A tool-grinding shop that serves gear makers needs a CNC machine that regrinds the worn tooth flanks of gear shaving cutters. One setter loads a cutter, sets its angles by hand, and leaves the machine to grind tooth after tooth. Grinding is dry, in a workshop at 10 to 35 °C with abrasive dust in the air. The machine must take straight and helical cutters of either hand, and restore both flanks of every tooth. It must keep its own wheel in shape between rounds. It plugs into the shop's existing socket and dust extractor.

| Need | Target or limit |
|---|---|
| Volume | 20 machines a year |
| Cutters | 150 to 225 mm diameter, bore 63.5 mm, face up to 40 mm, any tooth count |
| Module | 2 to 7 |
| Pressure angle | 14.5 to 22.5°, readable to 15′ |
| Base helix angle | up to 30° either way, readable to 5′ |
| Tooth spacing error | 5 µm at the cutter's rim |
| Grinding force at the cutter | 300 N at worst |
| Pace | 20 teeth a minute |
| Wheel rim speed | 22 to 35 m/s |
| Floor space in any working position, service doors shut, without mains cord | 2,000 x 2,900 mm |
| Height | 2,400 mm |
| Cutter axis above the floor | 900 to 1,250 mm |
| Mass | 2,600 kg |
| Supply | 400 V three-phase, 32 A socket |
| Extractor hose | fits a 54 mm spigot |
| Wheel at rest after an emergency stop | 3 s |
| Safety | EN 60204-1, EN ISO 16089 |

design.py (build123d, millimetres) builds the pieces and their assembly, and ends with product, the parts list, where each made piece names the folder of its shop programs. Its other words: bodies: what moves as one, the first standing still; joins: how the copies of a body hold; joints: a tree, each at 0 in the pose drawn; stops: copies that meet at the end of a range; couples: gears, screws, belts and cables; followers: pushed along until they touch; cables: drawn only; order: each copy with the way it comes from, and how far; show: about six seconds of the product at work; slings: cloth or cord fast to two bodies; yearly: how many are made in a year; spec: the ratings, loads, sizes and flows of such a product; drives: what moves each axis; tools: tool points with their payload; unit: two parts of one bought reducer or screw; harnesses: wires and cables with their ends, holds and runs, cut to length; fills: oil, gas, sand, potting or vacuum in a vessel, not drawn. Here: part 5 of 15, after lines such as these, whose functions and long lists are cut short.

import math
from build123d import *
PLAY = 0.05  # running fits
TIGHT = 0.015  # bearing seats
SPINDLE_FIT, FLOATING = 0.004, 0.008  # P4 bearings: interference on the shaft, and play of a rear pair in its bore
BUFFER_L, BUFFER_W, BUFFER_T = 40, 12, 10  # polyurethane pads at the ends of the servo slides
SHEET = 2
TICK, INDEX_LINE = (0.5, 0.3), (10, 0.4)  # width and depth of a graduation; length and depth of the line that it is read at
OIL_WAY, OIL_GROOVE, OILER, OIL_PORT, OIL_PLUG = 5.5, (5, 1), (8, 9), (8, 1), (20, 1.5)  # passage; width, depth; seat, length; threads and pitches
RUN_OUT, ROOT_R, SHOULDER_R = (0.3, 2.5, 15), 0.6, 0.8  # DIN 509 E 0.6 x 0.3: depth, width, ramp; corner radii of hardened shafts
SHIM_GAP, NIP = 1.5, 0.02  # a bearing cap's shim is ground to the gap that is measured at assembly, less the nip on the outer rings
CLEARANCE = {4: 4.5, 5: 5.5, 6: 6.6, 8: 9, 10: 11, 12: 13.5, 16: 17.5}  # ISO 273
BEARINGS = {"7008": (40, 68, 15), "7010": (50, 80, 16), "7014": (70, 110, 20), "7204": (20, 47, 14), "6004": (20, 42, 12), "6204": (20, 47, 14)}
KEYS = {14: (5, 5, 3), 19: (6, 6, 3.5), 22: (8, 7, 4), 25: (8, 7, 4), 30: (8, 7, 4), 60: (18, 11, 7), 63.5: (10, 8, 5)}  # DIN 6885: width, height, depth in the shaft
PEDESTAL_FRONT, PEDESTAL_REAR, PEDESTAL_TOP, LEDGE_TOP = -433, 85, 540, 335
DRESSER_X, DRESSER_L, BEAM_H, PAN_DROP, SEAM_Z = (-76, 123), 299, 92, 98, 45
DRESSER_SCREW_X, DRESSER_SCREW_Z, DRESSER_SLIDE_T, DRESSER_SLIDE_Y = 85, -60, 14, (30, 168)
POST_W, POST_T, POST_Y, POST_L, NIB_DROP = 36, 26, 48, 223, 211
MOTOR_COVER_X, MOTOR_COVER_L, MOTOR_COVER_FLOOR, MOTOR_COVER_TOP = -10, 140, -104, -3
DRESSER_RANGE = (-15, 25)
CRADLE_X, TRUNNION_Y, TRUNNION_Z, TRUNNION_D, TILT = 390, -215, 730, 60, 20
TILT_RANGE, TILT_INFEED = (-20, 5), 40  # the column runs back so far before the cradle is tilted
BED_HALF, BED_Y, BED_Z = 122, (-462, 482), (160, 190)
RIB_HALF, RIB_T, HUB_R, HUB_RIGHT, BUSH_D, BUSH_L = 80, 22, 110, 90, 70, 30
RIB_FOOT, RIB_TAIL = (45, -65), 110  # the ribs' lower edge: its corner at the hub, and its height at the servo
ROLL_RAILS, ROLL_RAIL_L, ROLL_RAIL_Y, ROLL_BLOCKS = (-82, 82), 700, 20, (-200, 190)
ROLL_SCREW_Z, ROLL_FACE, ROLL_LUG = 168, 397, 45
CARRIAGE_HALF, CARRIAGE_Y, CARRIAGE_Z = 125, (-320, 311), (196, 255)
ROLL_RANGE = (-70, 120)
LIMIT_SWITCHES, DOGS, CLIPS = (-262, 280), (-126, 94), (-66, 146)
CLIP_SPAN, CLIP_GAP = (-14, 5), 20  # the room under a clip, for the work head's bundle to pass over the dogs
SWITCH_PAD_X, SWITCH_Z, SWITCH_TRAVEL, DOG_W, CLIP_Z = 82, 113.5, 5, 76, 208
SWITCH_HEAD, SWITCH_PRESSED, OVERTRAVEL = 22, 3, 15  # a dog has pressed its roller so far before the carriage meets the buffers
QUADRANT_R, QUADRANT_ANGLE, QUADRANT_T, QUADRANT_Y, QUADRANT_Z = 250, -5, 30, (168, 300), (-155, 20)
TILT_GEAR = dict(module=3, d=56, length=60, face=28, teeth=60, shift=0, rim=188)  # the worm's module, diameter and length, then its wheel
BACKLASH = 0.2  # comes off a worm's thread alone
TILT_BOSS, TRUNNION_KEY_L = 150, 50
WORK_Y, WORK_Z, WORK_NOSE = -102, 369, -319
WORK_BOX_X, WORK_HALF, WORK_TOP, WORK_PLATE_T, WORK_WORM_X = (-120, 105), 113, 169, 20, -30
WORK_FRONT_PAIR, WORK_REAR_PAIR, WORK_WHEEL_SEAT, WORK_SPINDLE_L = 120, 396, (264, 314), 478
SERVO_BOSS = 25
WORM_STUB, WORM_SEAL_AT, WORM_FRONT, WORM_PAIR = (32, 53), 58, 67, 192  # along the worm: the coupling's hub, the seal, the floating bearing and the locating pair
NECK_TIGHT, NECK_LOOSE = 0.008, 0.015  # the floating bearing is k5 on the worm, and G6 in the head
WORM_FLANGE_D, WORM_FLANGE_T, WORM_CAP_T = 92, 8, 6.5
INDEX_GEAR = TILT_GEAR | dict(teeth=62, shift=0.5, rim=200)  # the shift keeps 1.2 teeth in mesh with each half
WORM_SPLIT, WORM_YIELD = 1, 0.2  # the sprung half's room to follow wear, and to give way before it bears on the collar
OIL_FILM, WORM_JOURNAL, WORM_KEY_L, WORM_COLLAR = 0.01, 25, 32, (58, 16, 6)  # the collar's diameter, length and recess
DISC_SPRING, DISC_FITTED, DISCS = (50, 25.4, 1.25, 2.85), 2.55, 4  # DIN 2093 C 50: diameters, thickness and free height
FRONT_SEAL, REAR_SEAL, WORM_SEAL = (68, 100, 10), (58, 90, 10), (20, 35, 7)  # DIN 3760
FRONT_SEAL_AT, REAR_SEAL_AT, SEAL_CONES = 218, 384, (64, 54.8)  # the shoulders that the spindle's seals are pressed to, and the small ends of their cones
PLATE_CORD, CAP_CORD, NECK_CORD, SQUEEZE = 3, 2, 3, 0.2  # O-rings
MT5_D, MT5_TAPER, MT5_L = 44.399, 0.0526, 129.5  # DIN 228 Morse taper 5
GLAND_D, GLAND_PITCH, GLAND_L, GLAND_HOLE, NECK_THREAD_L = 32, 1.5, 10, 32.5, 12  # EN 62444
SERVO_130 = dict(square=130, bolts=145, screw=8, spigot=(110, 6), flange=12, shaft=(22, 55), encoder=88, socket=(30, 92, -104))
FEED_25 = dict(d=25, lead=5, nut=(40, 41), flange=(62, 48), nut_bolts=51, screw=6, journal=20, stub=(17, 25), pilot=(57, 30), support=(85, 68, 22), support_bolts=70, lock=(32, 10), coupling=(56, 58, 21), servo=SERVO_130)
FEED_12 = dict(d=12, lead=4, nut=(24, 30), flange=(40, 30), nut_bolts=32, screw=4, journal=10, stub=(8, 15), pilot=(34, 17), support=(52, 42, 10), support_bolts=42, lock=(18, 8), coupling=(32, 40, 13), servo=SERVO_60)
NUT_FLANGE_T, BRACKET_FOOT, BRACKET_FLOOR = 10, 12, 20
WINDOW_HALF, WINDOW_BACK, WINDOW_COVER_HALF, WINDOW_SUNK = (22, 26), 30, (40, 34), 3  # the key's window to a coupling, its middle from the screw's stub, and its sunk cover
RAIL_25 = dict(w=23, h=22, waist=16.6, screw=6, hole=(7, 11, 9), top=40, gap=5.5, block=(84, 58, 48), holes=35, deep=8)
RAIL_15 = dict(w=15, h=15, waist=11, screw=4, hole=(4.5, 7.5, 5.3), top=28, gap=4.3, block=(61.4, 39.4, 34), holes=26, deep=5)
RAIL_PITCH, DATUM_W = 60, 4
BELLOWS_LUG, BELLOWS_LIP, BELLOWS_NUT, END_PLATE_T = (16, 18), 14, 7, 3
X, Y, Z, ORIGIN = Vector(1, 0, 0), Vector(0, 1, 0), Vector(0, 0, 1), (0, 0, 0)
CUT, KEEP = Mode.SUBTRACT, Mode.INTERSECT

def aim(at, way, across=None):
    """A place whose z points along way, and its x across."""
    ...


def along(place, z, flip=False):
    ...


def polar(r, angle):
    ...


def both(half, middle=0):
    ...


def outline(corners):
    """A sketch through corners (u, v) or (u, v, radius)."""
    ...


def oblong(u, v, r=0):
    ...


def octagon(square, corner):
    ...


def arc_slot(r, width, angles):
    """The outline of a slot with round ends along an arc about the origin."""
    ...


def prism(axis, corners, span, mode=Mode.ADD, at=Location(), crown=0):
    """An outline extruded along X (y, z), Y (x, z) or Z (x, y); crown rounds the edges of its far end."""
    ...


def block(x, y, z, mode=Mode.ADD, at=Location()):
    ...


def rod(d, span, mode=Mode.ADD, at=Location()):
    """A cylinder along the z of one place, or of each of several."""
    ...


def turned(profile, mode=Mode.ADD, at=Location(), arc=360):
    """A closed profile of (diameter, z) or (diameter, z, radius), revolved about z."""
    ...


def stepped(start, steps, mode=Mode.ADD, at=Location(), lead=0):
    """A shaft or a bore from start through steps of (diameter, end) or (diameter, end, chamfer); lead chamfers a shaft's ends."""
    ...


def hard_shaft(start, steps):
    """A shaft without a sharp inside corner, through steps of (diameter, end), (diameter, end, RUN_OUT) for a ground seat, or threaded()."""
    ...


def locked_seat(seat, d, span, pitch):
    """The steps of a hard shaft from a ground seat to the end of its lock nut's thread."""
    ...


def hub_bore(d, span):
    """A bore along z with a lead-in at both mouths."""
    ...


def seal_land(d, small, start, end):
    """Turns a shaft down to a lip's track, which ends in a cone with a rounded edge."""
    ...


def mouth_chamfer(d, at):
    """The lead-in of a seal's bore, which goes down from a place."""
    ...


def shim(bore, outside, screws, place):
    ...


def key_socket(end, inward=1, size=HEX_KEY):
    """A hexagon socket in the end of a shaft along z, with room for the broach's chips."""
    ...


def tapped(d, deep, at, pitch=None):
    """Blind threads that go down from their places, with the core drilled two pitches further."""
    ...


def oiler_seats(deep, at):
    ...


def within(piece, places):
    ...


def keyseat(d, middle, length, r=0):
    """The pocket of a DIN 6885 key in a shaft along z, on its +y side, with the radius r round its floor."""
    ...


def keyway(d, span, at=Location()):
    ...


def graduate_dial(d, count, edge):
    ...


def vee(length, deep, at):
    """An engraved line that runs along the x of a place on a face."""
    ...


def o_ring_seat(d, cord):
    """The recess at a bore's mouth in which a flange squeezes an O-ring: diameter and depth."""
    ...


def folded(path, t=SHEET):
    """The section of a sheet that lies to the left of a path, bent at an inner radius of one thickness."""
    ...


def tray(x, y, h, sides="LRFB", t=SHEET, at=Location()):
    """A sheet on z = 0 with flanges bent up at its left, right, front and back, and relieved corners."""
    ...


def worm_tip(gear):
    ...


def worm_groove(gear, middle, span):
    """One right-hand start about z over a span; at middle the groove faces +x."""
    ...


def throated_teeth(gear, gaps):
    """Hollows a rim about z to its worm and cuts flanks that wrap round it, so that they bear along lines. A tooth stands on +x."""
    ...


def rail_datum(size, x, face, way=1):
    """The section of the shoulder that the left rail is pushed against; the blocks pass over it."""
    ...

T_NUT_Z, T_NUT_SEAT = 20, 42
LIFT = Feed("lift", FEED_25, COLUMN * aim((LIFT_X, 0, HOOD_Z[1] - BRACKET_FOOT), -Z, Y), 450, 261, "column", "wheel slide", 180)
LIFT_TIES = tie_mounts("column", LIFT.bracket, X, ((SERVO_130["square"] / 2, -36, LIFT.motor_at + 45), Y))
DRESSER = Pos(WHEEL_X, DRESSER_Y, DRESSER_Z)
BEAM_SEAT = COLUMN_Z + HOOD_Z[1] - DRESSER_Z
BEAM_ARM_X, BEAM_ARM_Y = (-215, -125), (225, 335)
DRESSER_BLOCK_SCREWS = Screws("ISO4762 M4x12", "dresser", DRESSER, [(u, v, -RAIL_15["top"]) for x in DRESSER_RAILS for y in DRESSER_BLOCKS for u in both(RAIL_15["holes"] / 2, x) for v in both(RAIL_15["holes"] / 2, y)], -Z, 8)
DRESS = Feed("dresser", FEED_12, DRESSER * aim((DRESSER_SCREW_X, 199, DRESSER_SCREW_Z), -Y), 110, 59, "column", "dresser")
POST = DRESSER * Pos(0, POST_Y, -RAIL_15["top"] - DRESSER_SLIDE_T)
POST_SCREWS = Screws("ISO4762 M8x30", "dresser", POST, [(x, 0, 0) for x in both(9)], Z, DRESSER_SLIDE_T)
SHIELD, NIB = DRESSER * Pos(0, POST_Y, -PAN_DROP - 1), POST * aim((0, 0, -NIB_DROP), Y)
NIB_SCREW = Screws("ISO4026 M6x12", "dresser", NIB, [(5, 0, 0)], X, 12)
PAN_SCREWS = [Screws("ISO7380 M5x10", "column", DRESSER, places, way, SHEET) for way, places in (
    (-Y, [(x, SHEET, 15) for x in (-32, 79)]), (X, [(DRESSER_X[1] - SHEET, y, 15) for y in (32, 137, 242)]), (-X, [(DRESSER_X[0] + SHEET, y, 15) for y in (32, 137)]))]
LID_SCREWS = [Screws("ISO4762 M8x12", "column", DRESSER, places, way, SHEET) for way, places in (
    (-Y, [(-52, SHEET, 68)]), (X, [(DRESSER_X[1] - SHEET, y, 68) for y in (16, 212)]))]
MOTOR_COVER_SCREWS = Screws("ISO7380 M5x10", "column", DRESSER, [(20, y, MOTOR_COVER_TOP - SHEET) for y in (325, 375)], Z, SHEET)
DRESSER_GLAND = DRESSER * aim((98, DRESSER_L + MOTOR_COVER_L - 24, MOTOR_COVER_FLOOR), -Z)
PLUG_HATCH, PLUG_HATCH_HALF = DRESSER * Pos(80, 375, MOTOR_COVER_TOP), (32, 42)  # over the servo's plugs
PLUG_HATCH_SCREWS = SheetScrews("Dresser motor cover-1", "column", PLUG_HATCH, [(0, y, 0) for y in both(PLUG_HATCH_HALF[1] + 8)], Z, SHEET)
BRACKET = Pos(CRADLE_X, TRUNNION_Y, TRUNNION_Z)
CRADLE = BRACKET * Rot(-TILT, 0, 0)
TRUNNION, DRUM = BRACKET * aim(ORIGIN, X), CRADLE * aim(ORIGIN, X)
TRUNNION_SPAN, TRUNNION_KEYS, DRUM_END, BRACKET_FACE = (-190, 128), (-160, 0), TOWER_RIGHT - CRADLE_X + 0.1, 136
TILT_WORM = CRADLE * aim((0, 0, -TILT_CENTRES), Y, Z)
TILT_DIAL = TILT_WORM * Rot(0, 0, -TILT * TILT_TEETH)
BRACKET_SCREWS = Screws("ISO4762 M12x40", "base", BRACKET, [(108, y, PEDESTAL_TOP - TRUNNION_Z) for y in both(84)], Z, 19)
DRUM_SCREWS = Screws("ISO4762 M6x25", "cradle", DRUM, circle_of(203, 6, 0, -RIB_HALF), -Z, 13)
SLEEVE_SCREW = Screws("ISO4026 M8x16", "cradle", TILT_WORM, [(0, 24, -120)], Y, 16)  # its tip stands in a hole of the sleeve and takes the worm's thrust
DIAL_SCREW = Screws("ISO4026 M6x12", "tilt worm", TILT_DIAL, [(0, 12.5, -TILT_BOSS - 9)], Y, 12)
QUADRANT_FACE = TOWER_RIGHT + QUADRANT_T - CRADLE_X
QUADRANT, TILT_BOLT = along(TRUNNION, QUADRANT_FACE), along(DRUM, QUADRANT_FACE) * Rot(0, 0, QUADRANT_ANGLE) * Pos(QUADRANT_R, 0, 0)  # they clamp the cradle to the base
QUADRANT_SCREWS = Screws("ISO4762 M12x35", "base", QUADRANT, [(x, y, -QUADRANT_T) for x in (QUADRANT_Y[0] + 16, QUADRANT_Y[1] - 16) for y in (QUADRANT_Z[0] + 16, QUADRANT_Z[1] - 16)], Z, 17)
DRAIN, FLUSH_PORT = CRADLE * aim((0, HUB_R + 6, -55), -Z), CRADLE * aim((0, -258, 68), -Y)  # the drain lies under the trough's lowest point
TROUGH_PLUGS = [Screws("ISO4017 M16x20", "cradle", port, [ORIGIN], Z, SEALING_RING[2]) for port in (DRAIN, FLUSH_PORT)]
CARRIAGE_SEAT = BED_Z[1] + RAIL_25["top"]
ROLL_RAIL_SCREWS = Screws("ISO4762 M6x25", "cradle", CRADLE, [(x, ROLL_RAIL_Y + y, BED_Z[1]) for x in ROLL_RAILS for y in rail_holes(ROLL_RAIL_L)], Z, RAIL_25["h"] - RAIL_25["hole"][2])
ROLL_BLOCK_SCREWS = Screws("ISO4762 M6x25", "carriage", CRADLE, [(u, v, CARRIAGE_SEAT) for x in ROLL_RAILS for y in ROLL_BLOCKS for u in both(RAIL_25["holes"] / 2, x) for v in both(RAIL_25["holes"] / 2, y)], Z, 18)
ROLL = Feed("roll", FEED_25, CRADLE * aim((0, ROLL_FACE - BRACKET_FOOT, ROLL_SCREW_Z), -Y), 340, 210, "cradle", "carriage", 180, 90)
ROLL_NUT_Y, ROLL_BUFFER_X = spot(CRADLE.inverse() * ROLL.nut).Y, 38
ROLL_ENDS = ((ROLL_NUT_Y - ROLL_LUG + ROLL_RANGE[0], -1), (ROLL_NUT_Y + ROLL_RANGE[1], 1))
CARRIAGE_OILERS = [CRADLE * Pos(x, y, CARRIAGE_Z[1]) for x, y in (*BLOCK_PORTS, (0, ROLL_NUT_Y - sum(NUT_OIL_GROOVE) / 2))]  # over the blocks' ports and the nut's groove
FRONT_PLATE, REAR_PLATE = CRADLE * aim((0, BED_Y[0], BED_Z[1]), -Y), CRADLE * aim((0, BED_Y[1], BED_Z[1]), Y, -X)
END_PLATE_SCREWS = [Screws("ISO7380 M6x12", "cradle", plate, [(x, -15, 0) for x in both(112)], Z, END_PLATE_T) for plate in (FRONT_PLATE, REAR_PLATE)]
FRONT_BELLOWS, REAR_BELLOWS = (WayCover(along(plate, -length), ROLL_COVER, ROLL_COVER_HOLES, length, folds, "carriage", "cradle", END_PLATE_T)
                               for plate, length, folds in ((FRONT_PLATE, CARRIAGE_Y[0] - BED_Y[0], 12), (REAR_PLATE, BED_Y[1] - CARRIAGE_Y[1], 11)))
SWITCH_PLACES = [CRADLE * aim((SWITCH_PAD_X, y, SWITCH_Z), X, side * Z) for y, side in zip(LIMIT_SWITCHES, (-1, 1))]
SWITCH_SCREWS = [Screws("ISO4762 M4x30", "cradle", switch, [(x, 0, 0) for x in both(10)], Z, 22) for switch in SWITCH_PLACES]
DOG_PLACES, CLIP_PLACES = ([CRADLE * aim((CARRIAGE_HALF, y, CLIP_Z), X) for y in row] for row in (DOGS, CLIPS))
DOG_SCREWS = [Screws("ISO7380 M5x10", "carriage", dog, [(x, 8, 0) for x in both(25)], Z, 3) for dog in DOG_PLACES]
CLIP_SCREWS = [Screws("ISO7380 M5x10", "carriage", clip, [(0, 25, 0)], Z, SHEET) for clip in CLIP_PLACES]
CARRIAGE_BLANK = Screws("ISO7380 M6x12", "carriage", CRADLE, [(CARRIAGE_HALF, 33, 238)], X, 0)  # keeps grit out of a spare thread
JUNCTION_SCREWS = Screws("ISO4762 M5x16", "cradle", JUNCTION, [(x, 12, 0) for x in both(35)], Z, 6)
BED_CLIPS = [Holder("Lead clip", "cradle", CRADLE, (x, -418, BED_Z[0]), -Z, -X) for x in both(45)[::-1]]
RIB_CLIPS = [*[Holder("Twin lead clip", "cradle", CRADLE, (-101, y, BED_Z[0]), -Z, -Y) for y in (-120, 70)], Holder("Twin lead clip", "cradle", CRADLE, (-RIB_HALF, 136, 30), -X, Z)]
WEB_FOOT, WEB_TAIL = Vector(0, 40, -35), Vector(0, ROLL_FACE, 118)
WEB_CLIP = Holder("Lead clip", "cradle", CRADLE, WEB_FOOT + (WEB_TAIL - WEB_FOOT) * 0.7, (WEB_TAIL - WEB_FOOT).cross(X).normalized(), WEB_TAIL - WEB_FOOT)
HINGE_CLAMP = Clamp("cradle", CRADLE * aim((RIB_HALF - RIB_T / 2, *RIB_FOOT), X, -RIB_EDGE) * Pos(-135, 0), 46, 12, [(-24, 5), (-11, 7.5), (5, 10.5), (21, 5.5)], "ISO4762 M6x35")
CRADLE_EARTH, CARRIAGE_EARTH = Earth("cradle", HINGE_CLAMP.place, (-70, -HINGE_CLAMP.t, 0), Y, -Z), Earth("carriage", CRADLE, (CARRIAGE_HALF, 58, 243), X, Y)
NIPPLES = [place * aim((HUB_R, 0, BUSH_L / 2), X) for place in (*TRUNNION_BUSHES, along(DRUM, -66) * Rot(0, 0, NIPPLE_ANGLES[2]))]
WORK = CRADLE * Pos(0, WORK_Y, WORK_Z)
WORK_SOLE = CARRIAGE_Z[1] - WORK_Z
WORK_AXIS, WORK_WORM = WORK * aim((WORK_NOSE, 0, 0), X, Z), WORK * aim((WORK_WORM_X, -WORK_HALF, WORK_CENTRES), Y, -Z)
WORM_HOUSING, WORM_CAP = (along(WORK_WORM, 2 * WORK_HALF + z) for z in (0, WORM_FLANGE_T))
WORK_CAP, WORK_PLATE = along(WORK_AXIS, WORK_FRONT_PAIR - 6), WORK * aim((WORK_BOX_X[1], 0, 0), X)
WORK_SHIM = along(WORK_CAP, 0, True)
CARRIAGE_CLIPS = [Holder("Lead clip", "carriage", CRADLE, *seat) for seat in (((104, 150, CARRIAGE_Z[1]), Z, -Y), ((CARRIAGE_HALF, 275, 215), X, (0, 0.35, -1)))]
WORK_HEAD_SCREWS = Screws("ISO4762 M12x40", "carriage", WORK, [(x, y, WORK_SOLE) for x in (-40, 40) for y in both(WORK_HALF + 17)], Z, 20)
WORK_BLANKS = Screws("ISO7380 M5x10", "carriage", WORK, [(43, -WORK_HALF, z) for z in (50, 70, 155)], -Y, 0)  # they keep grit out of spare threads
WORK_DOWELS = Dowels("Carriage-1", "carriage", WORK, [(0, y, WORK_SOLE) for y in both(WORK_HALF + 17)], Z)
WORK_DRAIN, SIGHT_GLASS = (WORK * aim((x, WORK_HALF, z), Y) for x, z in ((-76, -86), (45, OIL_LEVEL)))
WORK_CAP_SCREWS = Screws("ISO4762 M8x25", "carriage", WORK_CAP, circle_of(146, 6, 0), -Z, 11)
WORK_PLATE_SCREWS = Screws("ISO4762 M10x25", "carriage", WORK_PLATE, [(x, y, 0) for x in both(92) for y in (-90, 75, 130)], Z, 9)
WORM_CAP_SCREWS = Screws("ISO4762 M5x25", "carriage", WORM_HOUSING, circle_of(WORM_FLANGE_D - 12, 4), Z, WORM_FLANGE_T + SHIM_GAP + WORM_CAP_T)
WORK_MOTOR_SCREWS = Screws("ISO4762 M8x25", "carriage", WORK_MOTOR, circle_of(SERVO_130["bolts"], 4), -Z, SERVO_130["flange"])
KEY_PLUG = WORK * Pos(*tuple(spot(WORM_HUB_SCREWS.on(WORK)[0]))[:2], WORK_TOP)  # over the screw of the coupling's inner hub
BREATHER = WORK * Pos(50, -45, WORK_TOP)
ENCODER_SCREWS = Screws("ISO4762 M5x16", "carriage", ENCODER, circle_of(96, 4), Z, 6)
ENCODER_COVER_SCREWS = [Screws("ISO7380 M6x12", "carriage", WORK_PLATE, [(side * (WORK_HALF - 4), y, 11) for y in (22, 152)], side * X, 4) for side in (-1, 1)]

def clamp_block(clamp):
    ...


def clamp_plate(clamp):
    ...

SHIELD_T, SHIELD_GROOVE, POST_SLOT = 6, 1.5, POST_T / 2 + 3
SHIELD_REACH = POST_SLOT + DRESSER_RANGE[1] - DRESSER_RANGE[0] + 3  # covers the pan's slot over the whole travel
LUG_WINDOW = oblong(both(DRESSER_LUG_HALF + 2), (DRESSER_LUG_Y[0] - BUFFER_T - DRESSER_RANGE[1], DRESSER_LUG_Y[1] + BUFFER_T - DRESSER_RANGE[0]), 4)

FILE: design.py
def make_dresser_slide():
    top, nut = -RAIL_15["top"], DRESSER.inverse() * DRESS.nut
    with BuildPart() as slide:
        prism("Z", oblong((-66, DRESSER_SCREW_X + 21), DRESSER_SLIDE_Y, 5), (top - DRESSER_SLIDE_T, top))
        block(both(21), (-18, top - DRESSER_SCREW_Z), (0, FEED_12["nut"][1]), at=nut)
        DRESS.nut_seat(DRESSER)
        prism("Z", LUG_WINDOW, (top - DRESSER_SLIDE_T, top), CUT)
        DRESSER_BLOCK_SCREWS.clear(DRESSER, 6)
        POST_SCREWS.clear(DRESSER)
    return slide.part


def make_dresser_post():
    shield = POST.inverse() * SHIELD
    with BuildPart() as post:
        prism("Z", oblong(both(POST_W / 2), both(POST_T / 2), 2), (-POST_L, 0))
        for side in (-1, 1):  # grooves of the shield
            block(both(POST_W / 2), (side * POST_T / 2, side * (POST_T / 2 - SHIELD_GROOVE)), (-SHIELD_T, 0), CUT, shield)
        rod(10, both(POST_T), CUT, POST.inverse() * NIB)
        NIB_SCREW.tap_through(POST, 15)
        POST_SCREWS.tap(POST)
    return post.part


def make_post_shield():
    with BuildPart() as shield:
        prism("Z", oblong(both(64), both(SHIELD_REACH), 6), (-SHIELD_T, 0))
        block(both(POST_W / 2), both(POST_T / 2 - SHIELD_GROOVE), (-SHIELD_T, 0), CUT)
    return shield.part


def make_dresser_pan():
    with BuildPart() as pan:
        tray(DRESSER_X, (0, DRESSER_L), PAN_DROP + SEAM_Z - 2, at=Pos(0, 0, -PAN_DROP))
        block((DRESSER_X[0], DRESSER_X[0] + 12), (BEAM_ARM_Y[0] - 2, DRESSER_L), (BEAM_SEAT - 2, SEAM_Z), CUT)
        block((MOTOR_COVER_X + 8, DRESSER_X[1] - SHEET), (DRESSER_L - 2 * SHEET, DRESSER_L), (-PAN_DROP, SEAM_Z), CUT)
        prism("Z", oblong(both(POST_W / 2 + 3), (POST_Y + DRESSER_RANGE[0] - POST_SLOT, POST_Y + DRESSER_RANGE[1] + POST_SLOT), 3), (-PAN_DROP, SHEET - PAN_DROP), CUT)
        for screws in PAN_SCREWS:
            screws.clear(DRESSER)
    return pan.part


def make_dresser_lid():
    with BuildPart() as lid:
        tray(DRESSER_X, (-DRESSER_L, 0), BEAM_H - SEAM_Z, at=along(Location(), BEAM_H + SHEET, True))
        block((DRESSER_X[0], DRESSER_X[0] + 2 * SHEET), (BEAM_ARM_Y[0] - 2, DRESSER_L), (SEAM_Z, BEAM_H + SHEET), CUT)
        for screws in LID_SCREWS:
            screws.clear(DRESSER)
    return lid.part


def make_dresser_motor_cover():
    back, depth = aim((0, DRESSER_L + MOTOR_COVER_L, 0), -Y), MOTOR_COVER_L - 0.5
    left, right, floor = MOTOR_COVER_X, DRESSER_X[1], MOTOR_COVER_FLOOR
    with BuildPart() as cover:
        tray((left, right), (floor, MOTOR_COVER_TOP), depth, "LRB", at=back)
        for x, z in (((left, left + 2 * SHEET), 2 * SHEET), ((right - 2 * SHEET, right), depth)):
            block(x, (floor, floor + 2 * SHEET), (0, z), CUT, back)
        prism("Z", folded([(left + SHEET + 0.2, floor), (right, floor), (right, floor + 3 * SHEET)]), (2 * SHEET, depth), at=back)  # the floor is bent from the right side
        block((left + 2 * SHEET, right - 2 * SHEET), (floor, floor + SHEET), (SHEET + 0.2, 2 * SHEET), at=back)
        rod(GLAND_HOLE, both(5), CUT, DRESSER.inverse() * DRESSER_GLAND)
        prism("Z", oblong(*map(both, PLUG_HATCH_HALF), 8), (-SHEET, 0), CUT, DRESSER.inverse() * PLUG_HATCH)
        MOTOR_COVER_SCREWS.clear(DRESSER)
        PLUG_HATCH_SCREWS.pierce(DRESSER)
    return cover.part


def make_plug_hatch():
    with BuildPart() as hatch:
        prism("Z", oblong(both(PLUG_HATCH_HALF[0] + 6), both(PLUG_HATCH_HALF[1] + 16), 6), (0, SHEET))
        PLUG_HATCH_SCREWS.clear(PLUG_HATCH)
    return hatch.part


# ---------------------------------------------------------------- Cradle

TILT_ROOM_D, WORK_ROOM_D = (gear["rim"] + 2 for gear in (TILT_GEAR, INDEX_GEAR))
WORM_BORE, WORM_BODY, WORM_HUB_D, WORM_HUB_HALF = TILT_GEAR["d"] + 8, TILT_GEAR["d"] - 10, 90, 25
CRADLE_BORES = [(TILT_ROOM_D, WORM_HUB_HALF + 0.1), (TRUNNION_D + 2, HUB_RIGHT - 0.1 - BUSH_L), (BUSH_D, HUB_RIGHT)]
TILT_WORM_BORES, TILT_WORM_END, TILT_DIAL_D = [(WORM_BORE, 45), (25, 68)], -TILT_BOSS - 18, 66
ROLL_DATUM = rail_datum(RAIL_25, ROLL_RAILS[0], BED_Z[1])
BLOCK_DATUM = oblong((15 - CARRIAGE_HALF, ROLL_RAILS[0] - RAIL_25["block"][2] / 2), (CARRIAGE_SEAT - DATUM_W, CARRIAGE_SEAT))
DRUM_TICKS, DIAL_TICKS, ROLL_WALL = (range(170, 211), 12), 30, 25  # degrees and their length; fifths of a degree
HUB_GUTTER_X, HUB_GUTTER_Z, HUB_GUTTER_FALL = (35, 57), 48, 0.03  # leads the oil past the wheel's room and over the trunnion


def grease_ways(at):
    """From the nipples on the hub's rim toward the trunnion."""
    rod(OIL_PORT[0], (-9, 0), CUT, at)
    rod(OIL_PORT[0] - OIL_PORT[1], (TRUNNION_D / 2 - HUB_R, 0), CUT, at)

def cradle_casting():
    web, floor, (ear_y, ear_z) = RIB_HALF - RIB_T, BED_Z[0], polar(QUADRANT_R, QUADRANT_ANGLE)
    axis, worm, drain, flush = within(CRADLE, (DRUM, TILT_WORM, DRAIN, FLUSH_PORT))
    gutter = lambda y: (y, HUB_GUTTER_Z - HUB_GUTTER_FALL * y)
    with BuildPart() as cradle:
        prism("Z", oblong(both(BED_HALF), BED_Y, 4), BED_Z)
        prism("X", [(-385, floor), (-WEB_FOOT.Y, WEB_FOOT.Z), (WEB_FOOT.Y, WEB_FOOT.Z), (WEB_TAIL.Y, WEB_TAIL.Z), (ROLL_FACE, floor)], both(web))
        for side in (-1, 1):
            prism("X", [(-400, floor), (-400, 140, 20), (-RIB_FOOT[0], RIB_FOOT[1]), RIB_FOOT, (ROLL_FACE, RIB_TAIL), (ROLL_FACE, floor)], (side * web, side * RIB_HALF))
            for y, foot in ((-190, 40), (-50, 102)):
                prism("Y", [(side * RIB_HALF, foot), (side * 108, floor), (side * RIB_HALF, floor)], both(7, y))
        rod(2 * HUB_R, (-RIB_HALF, HUB_RIGHT - 0.1), at=axis)
        stepped(-TILT_BOSS, [(WORM_BORE + 16, 80)], at=worm, lead=3)
        prism("X", [(5 - TILT_BOSS, -90), (-60, -90), (-60, 0), (-235, 62)], both(6))
        rod(56, (-95, 0), at=flush)
        rod(36, (-70, 0), at=drain)
        prism("X", [(ear_y - 62, 70, 8), (ear_y - 28, ear_z - 26, 24), (ear_y + 28, ear_z - 26, 24), (ear_y + 48, 100, 8)], (QUADRANT_FACE, -web))  # ear of the clamp bolt
        prism("Y", ROLL_DATUM, both(ROLL_RAIL_L / 2, ROLL_RAIL_Y))
        block(both(62), (ROLL_FACE - ROLL_WALL, ROLL_FACE), (ROLL_SCREW_Z - 62, CARRIAGE_SEAT - 2))
        for switch in SWITCH_PLACES:
            prism("Z", oblong(both(19), (-40, 14), 6), (web - SWITCH_PAD_X, 0), at=CRADLE.inverse() * switch)
        prism("X", [(-340, BED_Z[1]), (-340, floor, 10), (*gutter(-150), 10), gutter(0), (35, -15), (ROLL_FACE - ROLL_WALL, 130, 6), (ROLL_FACE - ROLL_WALL, BED_Z[1])], both(45), CUT)  # oil trough
        rod(2 * HUB_R, both(web), at=axis)
        prism("X", [gutter(-HUB_R), gutter(HUB_R), (HUB_R, HUB_R + 5, 10), (-HUB_R, HUB_R + 5, 10)], HUB_GUTTER_X, CUT)
        for y, out in ROLL_ENDS:  # seats of the buffers
            for side in (-1, 1):
                block((side * (ROLL_BUFFER_X - BUFFER_W / 2), side * web), (y + out * BUFFER_T, y + out * (BUFFER_T + 25)), (ROLL_SCREW_Z - 30, BED_Z[1]))
        block(both(67), (ROLL_FACE, BED_Y[1]), BED_Z, CUT)
        stepped(-RIB_HALF, [(TILT_ROOM_D - 10, WORM_HUB_HALF - 5), (TRUNNION_D - 10, HUB_RIGHT)], CUT, axis)
    return cradle.part


def make_cradle():
    casting = cradle_casting()
    with BuildPart() as cradle:
        add(casting)
        stepped(-RIB_HALF, CRADLE_BORES, CUT, CRADLE.inverse() * DRUM)
        stepped(-TILT_BOSS, TILT_WORM_BORES, CUT, CRADLE.inverse() * TILT_WORM)
        rod(14, (-100, 0), CUT, within(CRADLE, (DRAIN, FLUSH_PORT)))
        grease_ways(within(CRADLE, NIPPLES[1:]))
        ROLL.bracket_seat(CRADLE, ROLL_WALL)
        SLEEVE_SCREW.tap_through(CRADLE, SLEEVE_SCREW.length + 2)
        stepped(0, [(CLEARANCE[16], T_NUT_Z), (T_NUT_SEAT, RIB_T - RIB_HALF - QUADRANT_FACE)], CUT, CRADLE.inverse() * TILT_BOLT)
        tapped(12, 18, [Pos(x, y, BED_Z[1]) for x, y in ((-58, -150), (58, 150))])  # for eye bolts
        for screws in (DRUM_SCREWS, *TROUGH_PLUGS, ROLL_RAIL_SCREWS, JUNCTION_SCREWS, HINGE_CLAMP.screws, CRADLE_EARTH, *END_PLATE_SCREWS, *SWITCH_SCREWS, *BED_CLIPS, *RIB_CLIPS, WEB_CLIP):
            screws.tap(CRADLE)
    return cradle.part


def make_tilt_drum():
    with BuildPart() as drum:
        stepped(DRUM_END, [(2 * HUB_R, -RIB_HALF), (TILT_ROOM_D - PLAY, 8 - RIB_HALF), (WORM_HUB_D, -WORM_HUB_HALF - 0.1)], lead=1)
        stepped(DRUM_END, [(BUSH_D, DRUM_END + BUSH_L), (TRUNNION_D + 2, 0)], CUT)
        for k, angle in enumerate(DRUM_TICKS[0]):
            vee(DRUM_TICKS[1] * (0.6 if k % 5 else 1), TICK[1], Rot(0, 0, angle) * aim((HUB_R, 0, DRUM_END), X, Z))
        DRUM_SCREWS.clear(DRUM, 40)
        grease_ways(within(DRUM, NIPPLES[:1]))
    return drum.part


def make_trunnion_bush():
    with BuildPart() as bush:
        stepped(0, [(BUSH_D + 0.06, BUSH_L)], lead=1)
        rod(TRUNNION_D + 2 * PLAY, (0, BUSH_L), CUT)  # the press fit closes it by half of this play
        rod(TRUNNION_D + 2 * OIL_GROOVE[1], both(OIL_GROOVE[0] / 2, BUSH_L / 2), CUT)
        rod(4, (0, BUSH_D), CUT, aim((0, 0, BUSH_L / 2), X))
    return bush.part


def make_trunnion():
    with BuildPart() as trunnion:
        stepped(TRUNNION_SPAN[0], [(TRUNNION_D, TRUNNION_SPAN[1])], lead=2)
        for middle in TRUNNION_KEYS:
            keyseat(TRUNNION_D, middle, TRUNNION_KEY_L)
    return trunnion.part


BRACKET_SOLE, BRACKET_HALF, BRACKET_TOE, BRACKET_KNEE, BRACKET_R, BRACKET_TAPER = PEDESTAL_TOP - TRUNNION_Z, 100, 14, 52, 62, 4
BRACKET_RECESS = oblong(both(53), (BRACKET_SOLE + 6, BRACKET_SOLE + 45), 8.5), 22
BRACKET_SEATS = [oblong(both(19, y), both(25, BRACKET_SOLE + BRACKET_SCREWS.grip + 25), 6.5) for y in both(87)], 28  # for the screws' heads


def make_trunnion_bracket():
    sole, x = BRACKET_SOLE, (HUB_RIGHT + 0.1, BRACKET_FACE)
    run, rise = polar(1, BRACKET_TAPER)
    flank = [(BRACKET_HALF, sole), (BRACKET_HALF, sole + BRACKET_TOE, 8), *[((BRACKET_R - z * rise) / run, z, r) for z, r in ((sole + BRACKET_KNEE, 100), (BRACKET_R, BRACKET_R))]]
    with BuildPart() as bracket:
        prism("X", flank + [(-p[0], *p[1:]) for p in flank[::-1]], x)
        prism("X", BRACKET_RECESS[0], (x[1] - BRACKET_RECESS[1], x[1]), CUT)
        rod(TRUNNION_D + PLAY, x, CUT, aim(ORIGIN, X))
        for seat in BRACKET_SEATS[0]:
            prism("X", seat, (x[0], x[0] + BRACKET_SEATS[1]), CUT)
        BRACKET_SCREWS.clear(BRACKET)
    return bracket.part


def make_trunnion_cap():
    with BuildPart() as cap:
        stepped(TRUNNION_SPAN[1] + 0.2 - BRACKET_FACE, [(TRUNNION_D + 2 * PLAY, 0), (115, 8)], lead=1.5)
    return cap.part


QUADRANT_ARC = [QUADRANT_ANGLE - TILT - end - out for end, out in zip(TILT_RANGE, (-1, 1))]
QUADRANT_SLOTS = [(arc_slot(QUADRANT_R, width, QUADRANT_ARC), top) for width, top in ((32, -18), (18, 0))]  # DIN 650 T-slot 18, with the base's wall for its floor


def make_tilt_quadrant():
    with BuildPart() as quadrant:
        prism("Z", oblong(QUADRANT_Y, QUADRANT_Z, 8), (-QUADRANT_T, 0))
        for slot, top in QUADRANT_SLOTS:
            prism("Z", slot, (-QUADRANT_T, top), CUT)
        QUADRANT_SCREWS.clear(QUADRANT, 13)
    return quadrant.part


def worm_wheel(gear, bore):
    with BuildPart() as wheel:
        stepped(-WORM_HUB_HALF, [(WORM_HUB_D, -gear["face"] / 2), (gear["rim"], gear["face"] / 2), (WORM_HUB_D, WORM_HUB_HALF)], lead=1)
        hub_bore(bore, both(WORM_HUB_HALF))
        keyway(bore, both(WORM_HUB_HALF))
        throated_teeth(gear, range(gear["teeth"]))
    return wheel.part


def make_tilt_wheel():
    return worm_wheel(TILT_GEAR, TRUNNION_D)


def make_tilt_worm():
    ((_, collar), (journal, floor)), span = TILT_WORM_BORES, both(TILT_GEAR["length"] / 2)
    with BuildPart() as worm:
        rod(worm_tip(TILT_GEAR), span)
        worm_groove(TILT_GEAR, 0, span)
        stepped(TILT_WORM_END, [(journal - PLAY, -collar), (WORM_BODY, collar - PLAY), (journal - PLAY, floor - 2)], lead=1)
        key_socket(TILT_WORM_END)
    return worm.part


def make_worm_sleeve():
    with BuildPart() as sleeve:
        stepped(-TILT_BOSS, [(WORM_BORE, -45 - PLAY)], lead=1)
        rod(25, (-TILT_BOSS, 0), CUT)
        rod(SLEEVE_SCREW.d, (0, SLEEVE_SCREW.length), CUT, SLEEVE_SCREW.on(TILT_WORM))
    return sleeve.part


def make_tilt_dial():
    span = (TILT_WORM_END, -TILT_BOSS - 1)
    with BuildPart() as dial:
        stepped(span[0], [(TILT_DIAL_D, span[1])], lead=0.5)
        rod(25, span, CUT)
        graduate_dial(TILT_DIAL_D, DIAL_TICKS, span[1])
        DIAL_SCREW.tap_through(TILT_DIAL, 25)
    return dial.part


def carriage_casting():
    nut = CRADLE.inverse() * ROLL.nut
    with BuildPart() as carriage:
        prism("Y", oblong(both(CARRIAGE_HALF), CARRIAGE_Z, 3), CARRIAGE_Y)
        block(both(CARRIAGE_HALF - 15), CARRIAGE_Y, (CARRIAGE_Z[0], CARRIAGE_SEAT), CUT)
        block(both(68), (ROLL_BLOCKS[1] + 48, CARRIAGE_Y[1]), (CARRIAGE_SEAT, CARRIAGE_SEAT + 7), CUT)  # clears the servo bracket
        block(both(ROLL_BUFFER_X + 5), (-28, CARRIAGE_SEAT - ROLL_SCREW_Z), (0, ROLL_LUG), at=nut)
        prism("Y", BLOCK_DATUM, CARRIAGE_Y)  # shoulder of the left blocks
    return carriage.part


def make_carriage():
    casting, oilers = carriage_casting(), within(CRADLE, CARRIAGE_OILERS)
    with BuildPart() as carriage:
        add(casting)
        ROLL.nut_seat(CRADLE)
        oiler_seats(CARRIAGE_Z[1] - ROLL_SCREW_Z, oilers)
        WORK_DOWELS.ream(CRADLE)
        ROLL_BLOCK_SCREWS.clear(CRADLE, 7)
        for screws in (*DOG_SCREWS, *CLIP_SCREWS, FRONT_BELLOWS.lug_screws, REAR_BELLOWS.lug_screws, CARRIAGE_BLANK, CARRIAGE_EARTH, *CARRIAGE_CLIPS):
            screws.tap(CRADLE)
        WORK_HEAD_SCREWS.tap_through(CRADLE)
    return carriage.part


def end_plate(notch):
    half, t = BED_HALF + END_PLATE_T, END_PLATE_T
    with BuildPart() as plate:
        prism("Y", folded([(half, -105), (half, t), (-half, t), (-half, -105)], t), (-24, -1))
        block(both(half - 2 * t), (-1, 2), (0, t))
        prism("Z", oblong(both(half), (2, 66), 2), (0, t))
        if notch:
            prism("Z", oblong(both(67), (-30, ROLL_SCREW_Z + 67 - BED_Z[1]), 4), (0, t), CUT)
        END_PLATE_SCREWS[0].clear(FRONT_PLATE)
        FRONT_BELLOWS.end_screws.clear(FRONT_PLATE)
    return plate.part


def make_front_end_plate():
    return end_plate(False)


def make_rear_end_plate():
    return end_plate(True)


def make_dog():
    low, half, (run, rise) = SWITCH_Z - CLIP_Z - 8, LIMIT_SWITCHES[1] - SWITCH_HEAD - ROLL_RANGE[1] + OVERTRAVEL - DOGS[1], polar(16, 20)
    with BuildPart() as dog:
        prism("Y", folded([(-half - run, rise), (-half, 0), (half, 0), (half + run, rise)], 3), (low, low + 16))  # the cam runs over the switch's roller
        block(both(DOG_W / 2), (low, 18), (0, 3))
        DOG_SCREWS[0].clear(DOG_PLACES[0])
    return dog.part


def make_cable_clip():
    with BuildPart() as clip:
        prism("X", folded([(CLIP_SPAN[0], 3), *[(y, CLIP_GAP) for y in CLIP_SPAN], (CLIP_SPAN[1], 0), (33, 0)], SHEET), both(11))
        CLIP_SCREWS[0].clear(CLIP_PLACES[0])
    return clip.part


def make_hinge_clamp():
    return clamp_block(HINGE_CLAMP)


def make_hinge_clamp_plate():
    return clamp_plate(HINGE_CLAMP)


BRACKET_PLAN, BRACKET_ROOM_D = octagon(SERVO_130["square"], 10), 106
BRACKET_WINDOW, WINDOW_RECESS = (oblong(both(u + play), both(v + play, ROLL.stub_at - WINDOW_BACK), 10) for (u, v), play in ((WINDOW_HALF, 0), (WINDOW_COVER_HALF, 1)))


def make_servo_bracket():
    spigot, high = SERVO_130["spigot"]
    with BuildPart() as bracket:
        prism("Z", BRACKET_PLAN, (ROLL.motor_at, -BRACKET_FOOT))
        stepped(ROLL.motor_at, [(spigot + PLAY, ROLL.motor_at + high + 2), (BRACKET_ROOM_D, ROLL.seat_at), (FEED_25["pilot"][0] + PLAY, 0)], CUT)
        prism("X", BRACKET_WINDOW, (-SERVO_130["square"], 0), CUT)  # reaches the coupling's screws
        prism("X", WINDOW_RECESS, (-SERVO_130["square"], WINDOW_SUNK - SERVO_130["square"] / 2), CUT)
        ROLL.cover_screws.tap(ROLL.bracket)
        LIFT_TIES[0].tap(LIFT.bracket)
        ROLL.bracket_screws.clear(ROLL.place)
        ROLL.motor_screws.tap(ROLL.place)
        rod(ROLL.support_screws.d, (-BRACKET_FLOOR, 0), CUT, ROLL.support_screws.on(ROLL.place))
    return bracket.part


def make_window_cover():  # a fixed guard over the coupling
    with BuildPart() as cover:
        prism("Z", oblong(*map(both, WINDOW_COVER_HALF), 9), (0, SHEET))
        ROLL.cover_screws.clear(ROLL.cover)
    return cover.part


# ---------------------------------------------------------------- Work head

WORK_BARREL, WORK_BACK = WORK_FRONT_PAIR - 6, WORK_BOX_X[1] - WORK_NOSE
WORM_NECK_END, COUPLING_ROOM_D = WORM_FRONT + BEARINGS["6004"][2], FEED_25["coupling"][0] + 6
# From the nose: the bearings, their nut's room, a dam, the leak room, the seal's seat and the gear room
WORK_BORES = [(BEARINGS["7014"][1], WORK_FRONT_PAIR + 40), (100, WORK_FRONT_PAIR + 60), (74, WORK_FRONT_PAIR + 63), (FRONT_SEAL[1] - 8, FRONT_SEAL_AT), (FRONT_SEAL[1], FRONT_SEAL_AT + FRONT_SEAL[2] + 1), (WORK_ROOM_D, WORK_BACK)]
# From the servo: its spigot, the coupling's dry room, the seal's shoulder and seat, the floating bearing and the worm's room
WORM_BORES = [(SERVO_130["spigot"][0] + PLAY, 7 - SERVO_BOSS), (COUPLING_ROOM_D, WORM_STUB[1] + 1), (WORM_SEAL[1] - 8, WORM_SEAL_AT), (WORM_SEAL[1], WORM_FRONT - 1),
              (BEARINGS["6004"][1] + NECK_LOOSE, WORM_NECK_END + 1), (WORM_BORE, 2 * WORK_HALF)]
O_RINGS = [(WORK_ROOM_D, PLATE_CORD, WORK_PLATE), (WORM_BORE, CAP_CORD, WORM_HOUSING)]
BARREL_D = 176
FRONT_SEAL_BORE, WORM_SEAL_BORE = WORK_BORES[4], WORM_BORES[3]
SEAL_MOUTHS = [(d, along(axis, z)) for axis, (d, z) in ((WORK_AXIS, FRONT_SEAL_BORE), (WORK_WORM, WORM_SEAL_BORE))]
# What passes the front seal or the worm's seal runs out by these holes: mouths, diameters and depths
LEAK_OFFS = [(WORK_AXIS * aim((-BARREL_D / 2, 0, WORK_BORES[2][1] + 3), -X), OIL_WAY, 50),
             (WORK_WORM * aim((COUPLING_ROOM_D / 2 - 4, WORK_WORM_X - WORK_BOX_X[0], WORM_STUB[1] - 3), Y), 7, WORK_WORM_X - WORK_BOX_X[0])]


def work_casting():
    axis, worm = (WORK.inverse() * place for place in (WORK_AXIS, WORK_WORM))
    box = WORK_BOX_X[0] - WORK_NOSE
    with BuildPart() as head:
        prism("X", [(-WORK_HALF, WORK_SOLE), (WORK_HALF, WORK_SOLE), (WORK_HALF, WORK_TOP, 8), (-WORK_HALF, WORK_TOP, 8)], WORK_BOX_X)
        prism("Z", oblong(both(62), both(WORK_HALF + 32), 12), (WORK_SOLE, WORK_SOLE + 20))
        turned([(0, WORK_BARREL), (BARREL_D, WORK_BARREL), (BARREL_D, box, 10), (200, box), (200, box + 5), (0, box + 5)], at=axis)
        prism("Z", octagon(SERVO_130["square"], 10), (-SERVO_BOSS, 24), at=worm)
        stepped(WORK_BARREL, [(90, WORK_BORES[1][1] - 5), (64, WORK_BORES[2][1] + 5), (82, FRONT_SEAL_AT)], CUT, axis)
        rod(WORK_ROOM_D - 10, (FRONT_SEAL_BORE[1] + 5, WORK_BACK), CUT, axis)
        prism("X", oblong(both(78), (0, WORK_TOP - 19), 15), (WORK_WORM_X + 45, WORK_BOX_X[1] - 20), CUT, crown=8)
    return head.part


def make_work_head():
    casting = work_casting()
    with BuildPart() as head:
        add(casting)
        stepped(WORK_BARREL, WORK_BORES, CUT, WORK.inverse() * WORK_AXIS)
        stepped(-SERVO_BOSS, WORM_BORES, CUT, WORK.inverse() * WORK_WORM)
        for d, cord, place in O_RINGS:
            seat, deep = o_ring_seat(d, cord)
            rod(seat, (-deep, 0), CUT, WORK.inverse() * place)
        stepped(-85, [(OIL_PLUG[0] - OIL_PLUG[1], -13), (OIL_PLUG[0], 0)], CUT, WORK.inverse() * WORK_DRAIN)
        rod(OIL_PLUG[0], (-38, 0), CUT, within(WORK, (SIGHT_GLASS, BREATHER, KEY_PLUG)))
        for d, mouth in SEAL_MOUTHS:
            mouth_chamfer(d, WORK.inverse() * mouth)
        for mouth, d, deep in LEAK_OFFS:
            rod(d, (-deep, 0), CUT, WORK.inverse() * mouth)
        WORK_HEAD_SCREWS.clear(WORK)
        WORK_DOWELS.ream(WORK, True)
        for screws in (WORK_CAP_SCREWS, WORK_PLATE_SCREWS, WORM_CAP_SCREWS, WORK_MOTOR_SCREWS, WORK_BLANKS):
            screws.tap(WORK)
    return head.part


def morse_taper(mode):
    turned([(0, 0), (MT5_D, 0), (MT5_D - MT5_TAPER * MT5_L, MT5_L), (0, MT5_L)], mode)


WORK_THREADS = [(70, (WORK_FRONT_PAIR + 41, WORK_FRONT_PAIR + 60), 1.5), (60, (WORK_WHEEL_SEAT[1] + 1, WORK_WHEEL_SEAT[1] + 18), 1.5), (50, (WORK_REAR_PAIR + 33, WORK_REAR_PAIR + 47), 1.5)]
WORM_THREAD, INDEX_BORE, DRAWBAR_WAY, MT5_FLOOR = (20, (WORM_PAIR + 29, WORM_PAIR + 40), 1), 60, 21, (38.2, MT5_L + 8)  # DIN 228: the relief clears the shank's end
SEAL_LANDS = [(span[1], shoulder) for (_, span, _), shoulder in zip(WORK_THREADS, (WORK_WHEEL_SEAT[0], WORK_REAR_PAIR))]


def make_work_spindle():
    ends = (WORK_WHEEL_SEAT[0], WORK_REAR_PAIR, WORK_THREADS[2][1][1])
    seats = [step for (d, span, pitch), end in zip(WORK_THREADS, ends) for step in locked_seat(d + SPINDLE_FIT, d, (span[0], end), pitch)]
    with BuildPart() as spindle:
        hard_shaft(0, [(96, WORK_BARREL), (82, WORK_FRONT_PAIR), *seats, (40, WORK_SPINDLE_L)])
        for seal, small, span in zip((FRONT_SEAL, REAR_SEAL), SEAL_CONES, SEAL_LANDS):
            seal_land(seal[0], small, *span)
        morse_taper(CUT)
        stepped(0, [MT5_FLOOR, (DRAWBAR_WAY, WORK_SPINDLE_L)], CUT)
        keyseat(INDEX_BORE, sum(WORK_WHEEL_SEAT) / 2, 40, ROOT_R)
    return spindle.part


def make_work_cap():
    with BuildPart() as cap:
        stepped(-20, [(180, -SHIM_GAP), (BEARINGS["7014"][1] - PLAY, 6)], lead=1)
        stepped(-20, [(96.6, -16), (102, -13), (96.6, -9), (102, -6), (96.6, -2), (99, 6)], CUT)  # labyrinth
        WORK_CAP_SCREWS.clear(WORK_CAP, 9)
    return cap.part


def make_work_shim():
    return shim(BEARINGS["7014"][1], BARREL_D, WORK_CAP_SCREWS, WORK_SHIM)


def make_index_wheel():
    return worm_wheel(INDEX_GEAR, INDEX_BORE)


WORM_PINCH, COLLAR_AT = BACKLASH / 2 - OIL_FILM, WORM_PAIR - WORM_COLLAR[1]  # each thread stands so far toward the other
FIXED_THREAD, SPRUNG_THREAD = (sorted(WORK_HALF + side * z / 2 for z in (WORM_SPLIT, INDEX_GEAR["length"])) for side in (-1, 1))
SPRUNG_SPAN = (SPRUNG_THREAD[0], COLLAR_AT - DISCS * DISC_FITTED)

WORM_KEY_AT, SPRUNG_KEYWAY, SPRING_CUP = round(sum(SPRUNG_SPAN) / 2), (KEYS[WORM_JOURNAL][0], 16.2), (COLLAR_AT - 20, COLLAR_AT - WORM_YIELD)
CAP_RING_D, CAP_RING_AT = round(BEARINGS["7204"][1] - 2 * (1 - SQUEEZE) * CAP_CORD), -6


def make_index_worm():
    (first, last), stub = FIXED_THREAD, FEED_25["stub"][0]
    with BuildPart() as worm:
        hard_shaft(WORM_STUB[1], [(BEARINGS["6004"][0] + NECK_TIGHT, WORM_NECK_END, RUN_OUT), (26, first), (worm_tip(INDEX_GEAR), last), (WORM_JOURNAL - OIL_FILM, COLLAR_AT + WORM_COLLAR[2], RUN_OUT),
                                  *locked_seat(20 + TIGHT, *WORM_THREAD)])
        seal_land(WORM_SEAL[0] - 2 * PLAY, stub, WORM_FRONT - 1, WORM_STUB[1])  # h11, so that the bearing slips over it
        turned([(0, WORM_STUB[0]), (stub - 1, WORM_STUB[0]), (stub, WORM_STUB[0] + 0.5), (stub, WORM_STUB[1]), (0, WORM_STUB[1])])
        keyseat(WORM_JOURNAL, WORM_KEY_AT, WORM_KEY_L, ROOT_R)
        worm_groove(INDEX_GEAR, WORK_HALF + WORM_PINCH, FIXED_THREAD)
    return worm.part


def make_sprung_worm():  # it slides on its key, and its cup holds the springs
    with BuildPart() as worm:
        stepped(SPRUNG_SPAN[0], [(worm_tip(INDEX_GEAR), SPRUNG_THREAD[1]), (WORM_BODY, SPRING_CUP[0]), (WORM_COLLAR[0], SPRING_CUP[1], 0.5)])
        turned([(0, SPRUNG_SPAN[1]), (DISC_SPRING[0] + 1, SPRUNG_SPAN[1]), (DISC_SPRING[0] + 2, SPRUNG_SPAN[1] + 0.5), (DISC_SPRING[0] + 2, COLLAR_AT), (0, COLLAR_AT)], CUT)
        hub_bore(WORM_JOURNAL, SPRUNG_SPAN)
        prism("Z", oblong(both(SPRUNG_KEYWAY[0] / 2), (0, SPRUNG_KEYWAY[1]), ROOT_R), SPRUNG_SPAN, CUT)
        worm_groove(INDEX_GEAR, WORK_HALF - WORM_PINCH, SPRUNG_THREAD)
    return worm.part


def make_worm_collar():  # the bearings' lock nut draws it against the shaft's shoulder, which loads the springs
    floor = COLLAR_AT + WORM_COLLAR[2]
    with BuildPart() as collar:
        stepped(COLLAR_AT, [(WORM_COLLAR[0], floor + 3), (28, WORM_PAIR)], lead=0.5)
        rod(WORM_JOURNAL + 0.5, (COLLAR_AT, floor), CUT)
        hub_bore(20 + PLAY, (floor, WORM_PAIR))
    return collar.part


def make_worm_housing():  # it carries the locating pair, and goes in with the worm
    shoulder, seat = WORM_PAIR - 2 * WORK_HALF, BEARINGS["7204"][1]
    with BuildPart() as housing:
        stepped(shoulder - 5, [(WORM_BORE - TIGHT, 0), (WORM_FLANGE_D, WORM_FLANGE_T)], lead=0.5)
        turned([(0, shoulder - 5), (40, shoulder - 5), (40, shoulder), (seat, shoulder), (seat, WORM_FLANGE_T - 2), (seat + 1.5, WORM_FLANGE_T), (0, WORM_FLANGE_T)], CUT)  # with a lead-in for the cap's O-ring
        WORM_CAP_SCREWS.clear(WORM_HOUSING)
    return housing.part


def make_worm_cap():
    ring = WORM_PAIR + 2 * BEARINGS["7204"][2] - 2 * WORK_HALF - WORM_FLANGE_T
    with BuildPart() as cap:
        stepped(ring, [(BEARINGS["7204"][1] - PLAY, SHIM_GAP), (WORM_FLANGE_D, SHIM_GAP + WORM_CAP_T)], lead=0.5)
        rod(38, (ring, 0), CUT)
        turned(oblong((CAP_RING_D, WORM_BORE), both(0.7 * CAP_CORD, CAP_RING_AT)), CUT)
        WORM_CAP_SCREWS.clear(WORM_CAP)
    return cap.part


def make_worm_shim():
    return shim(BEARINGS["7204"][1], WORM_FLANGE_D, WORM_CAP_SCREWS, WORM_CAP)


def work_plan(inset, r):
    return oblong(both(WORK_HALF - inset), (WORK_SOLE + 2 + inset, WORK_TOP - inset), r)


PLATE_BOSS_D, PLATE_BOSS_END, PLATE_SPIGOT = (124, 122), REAR_SEAL_AT - REAR_SEAL[2] - 1 - WORK_BACK, 6
PLATE_BORES = [(REAR_SEAL[1], REAR_SEAL_AT - WORK_BACK), (REAR_SEAL[1] - 5, WORK_REAR_PAIR - 1 - WORK_BACK), (BEARINGS["7010"][1] + FLOATING, WORK_PLATE_T)]  # the seal, the leak room and the bearings
PLATE_LEAK_OFF, LEAK_OFF_L = Rot(0, 0, 12) * Pos(0, -61, WORK_PLATE_T) * Rot(19, 0, 0), 60  # from below the encoder up into the leak room, at its lowest in mid tilt


def make_work_plate():
    with BuildPart() as plate:
        prism("Z", work_plan(COVER_WALL, 4), (0, WORK_PLATE_T))
        turned([(0, 0), (WORK_ROOM_D - PLAY, 0), (WORK_ROOM_D - PLAY, -PLATE_SPIGOT), *zip(PLATE_BOSS_D, (-PLATE_SPIGOT, PLATE_BOSS_END)), (0, PLATE_BOSS_END)])
        stepped(PLATE_BOSS_END, PLATE_BORES, CUT)
        mouth_chamfer(REAR_SEAL[1], aim((0, 0, PLATE_BOSS_END), -Z))
        turned([(0, 2), (OIL_WAY, 2), (OIL_WAY, -LEAK_OFF_L), (0, -LEAK_OFF_L - 0.3 * OIL_WAY)], CUT, PLATE_LEAK_OFF)
        WORK_PLATE_SCREWS.clear(WORK_PLATE, 11)
        for screws in (ENCODER_SCREWS, *ENCODER_COVER_SCREWS):
            screws.tap(WORK_PLATE)
    return plate.part


COVER_WALL, COVER_RIM, COVER_H, COVER_SLOPE, ENCODER_PORT_D = 4, 24, 80, 41, 20
ENCODER_PORT = WORK_PLATE * aim((WORK_HALF, 64, COVER_RIM), (COVER_H - COVER_RIM, 0, COVER_SLOPE), Y) * Pos(0, 20)


def cover_shell(wall, mode, rim=(0, 0)):
    """The encoder cover's outside, or its inside at a wall; rim is a further inset at the foot and the top of its rim."""
    levels = ((0, rim[0]), (COVER_RIM - wall / 2, rim[1]), (COVER_H - wall, COVER_SLOPE))
    loft([Pos(0, 0, z) * outline(work_plan(inset + wall, 8 - wall)) for z, inset in levels], ruled=True, mode=mode)


def make_encoder_cover():
    with BuildPart() as cover:
        cover_shell(0, Mode.ADD)
        cover_shell(COVER_WALL, CUT)
        for screws in ENCODER_COVER_SCREWS:
            screws.clear(WORK_PLATE)
        rod(ENCODER_PORT_D, (-8, 1), CUT, WORK_PLATE.inverse() * ENCODER_PORT)
        rod(OIL_WAY, (0, 10), CUT, aim((WORK_HALF - 14, WORK_SOLE, WORK_PLATE_T + 1), Y))  # lets the plate's leak-off out
    return cover.part
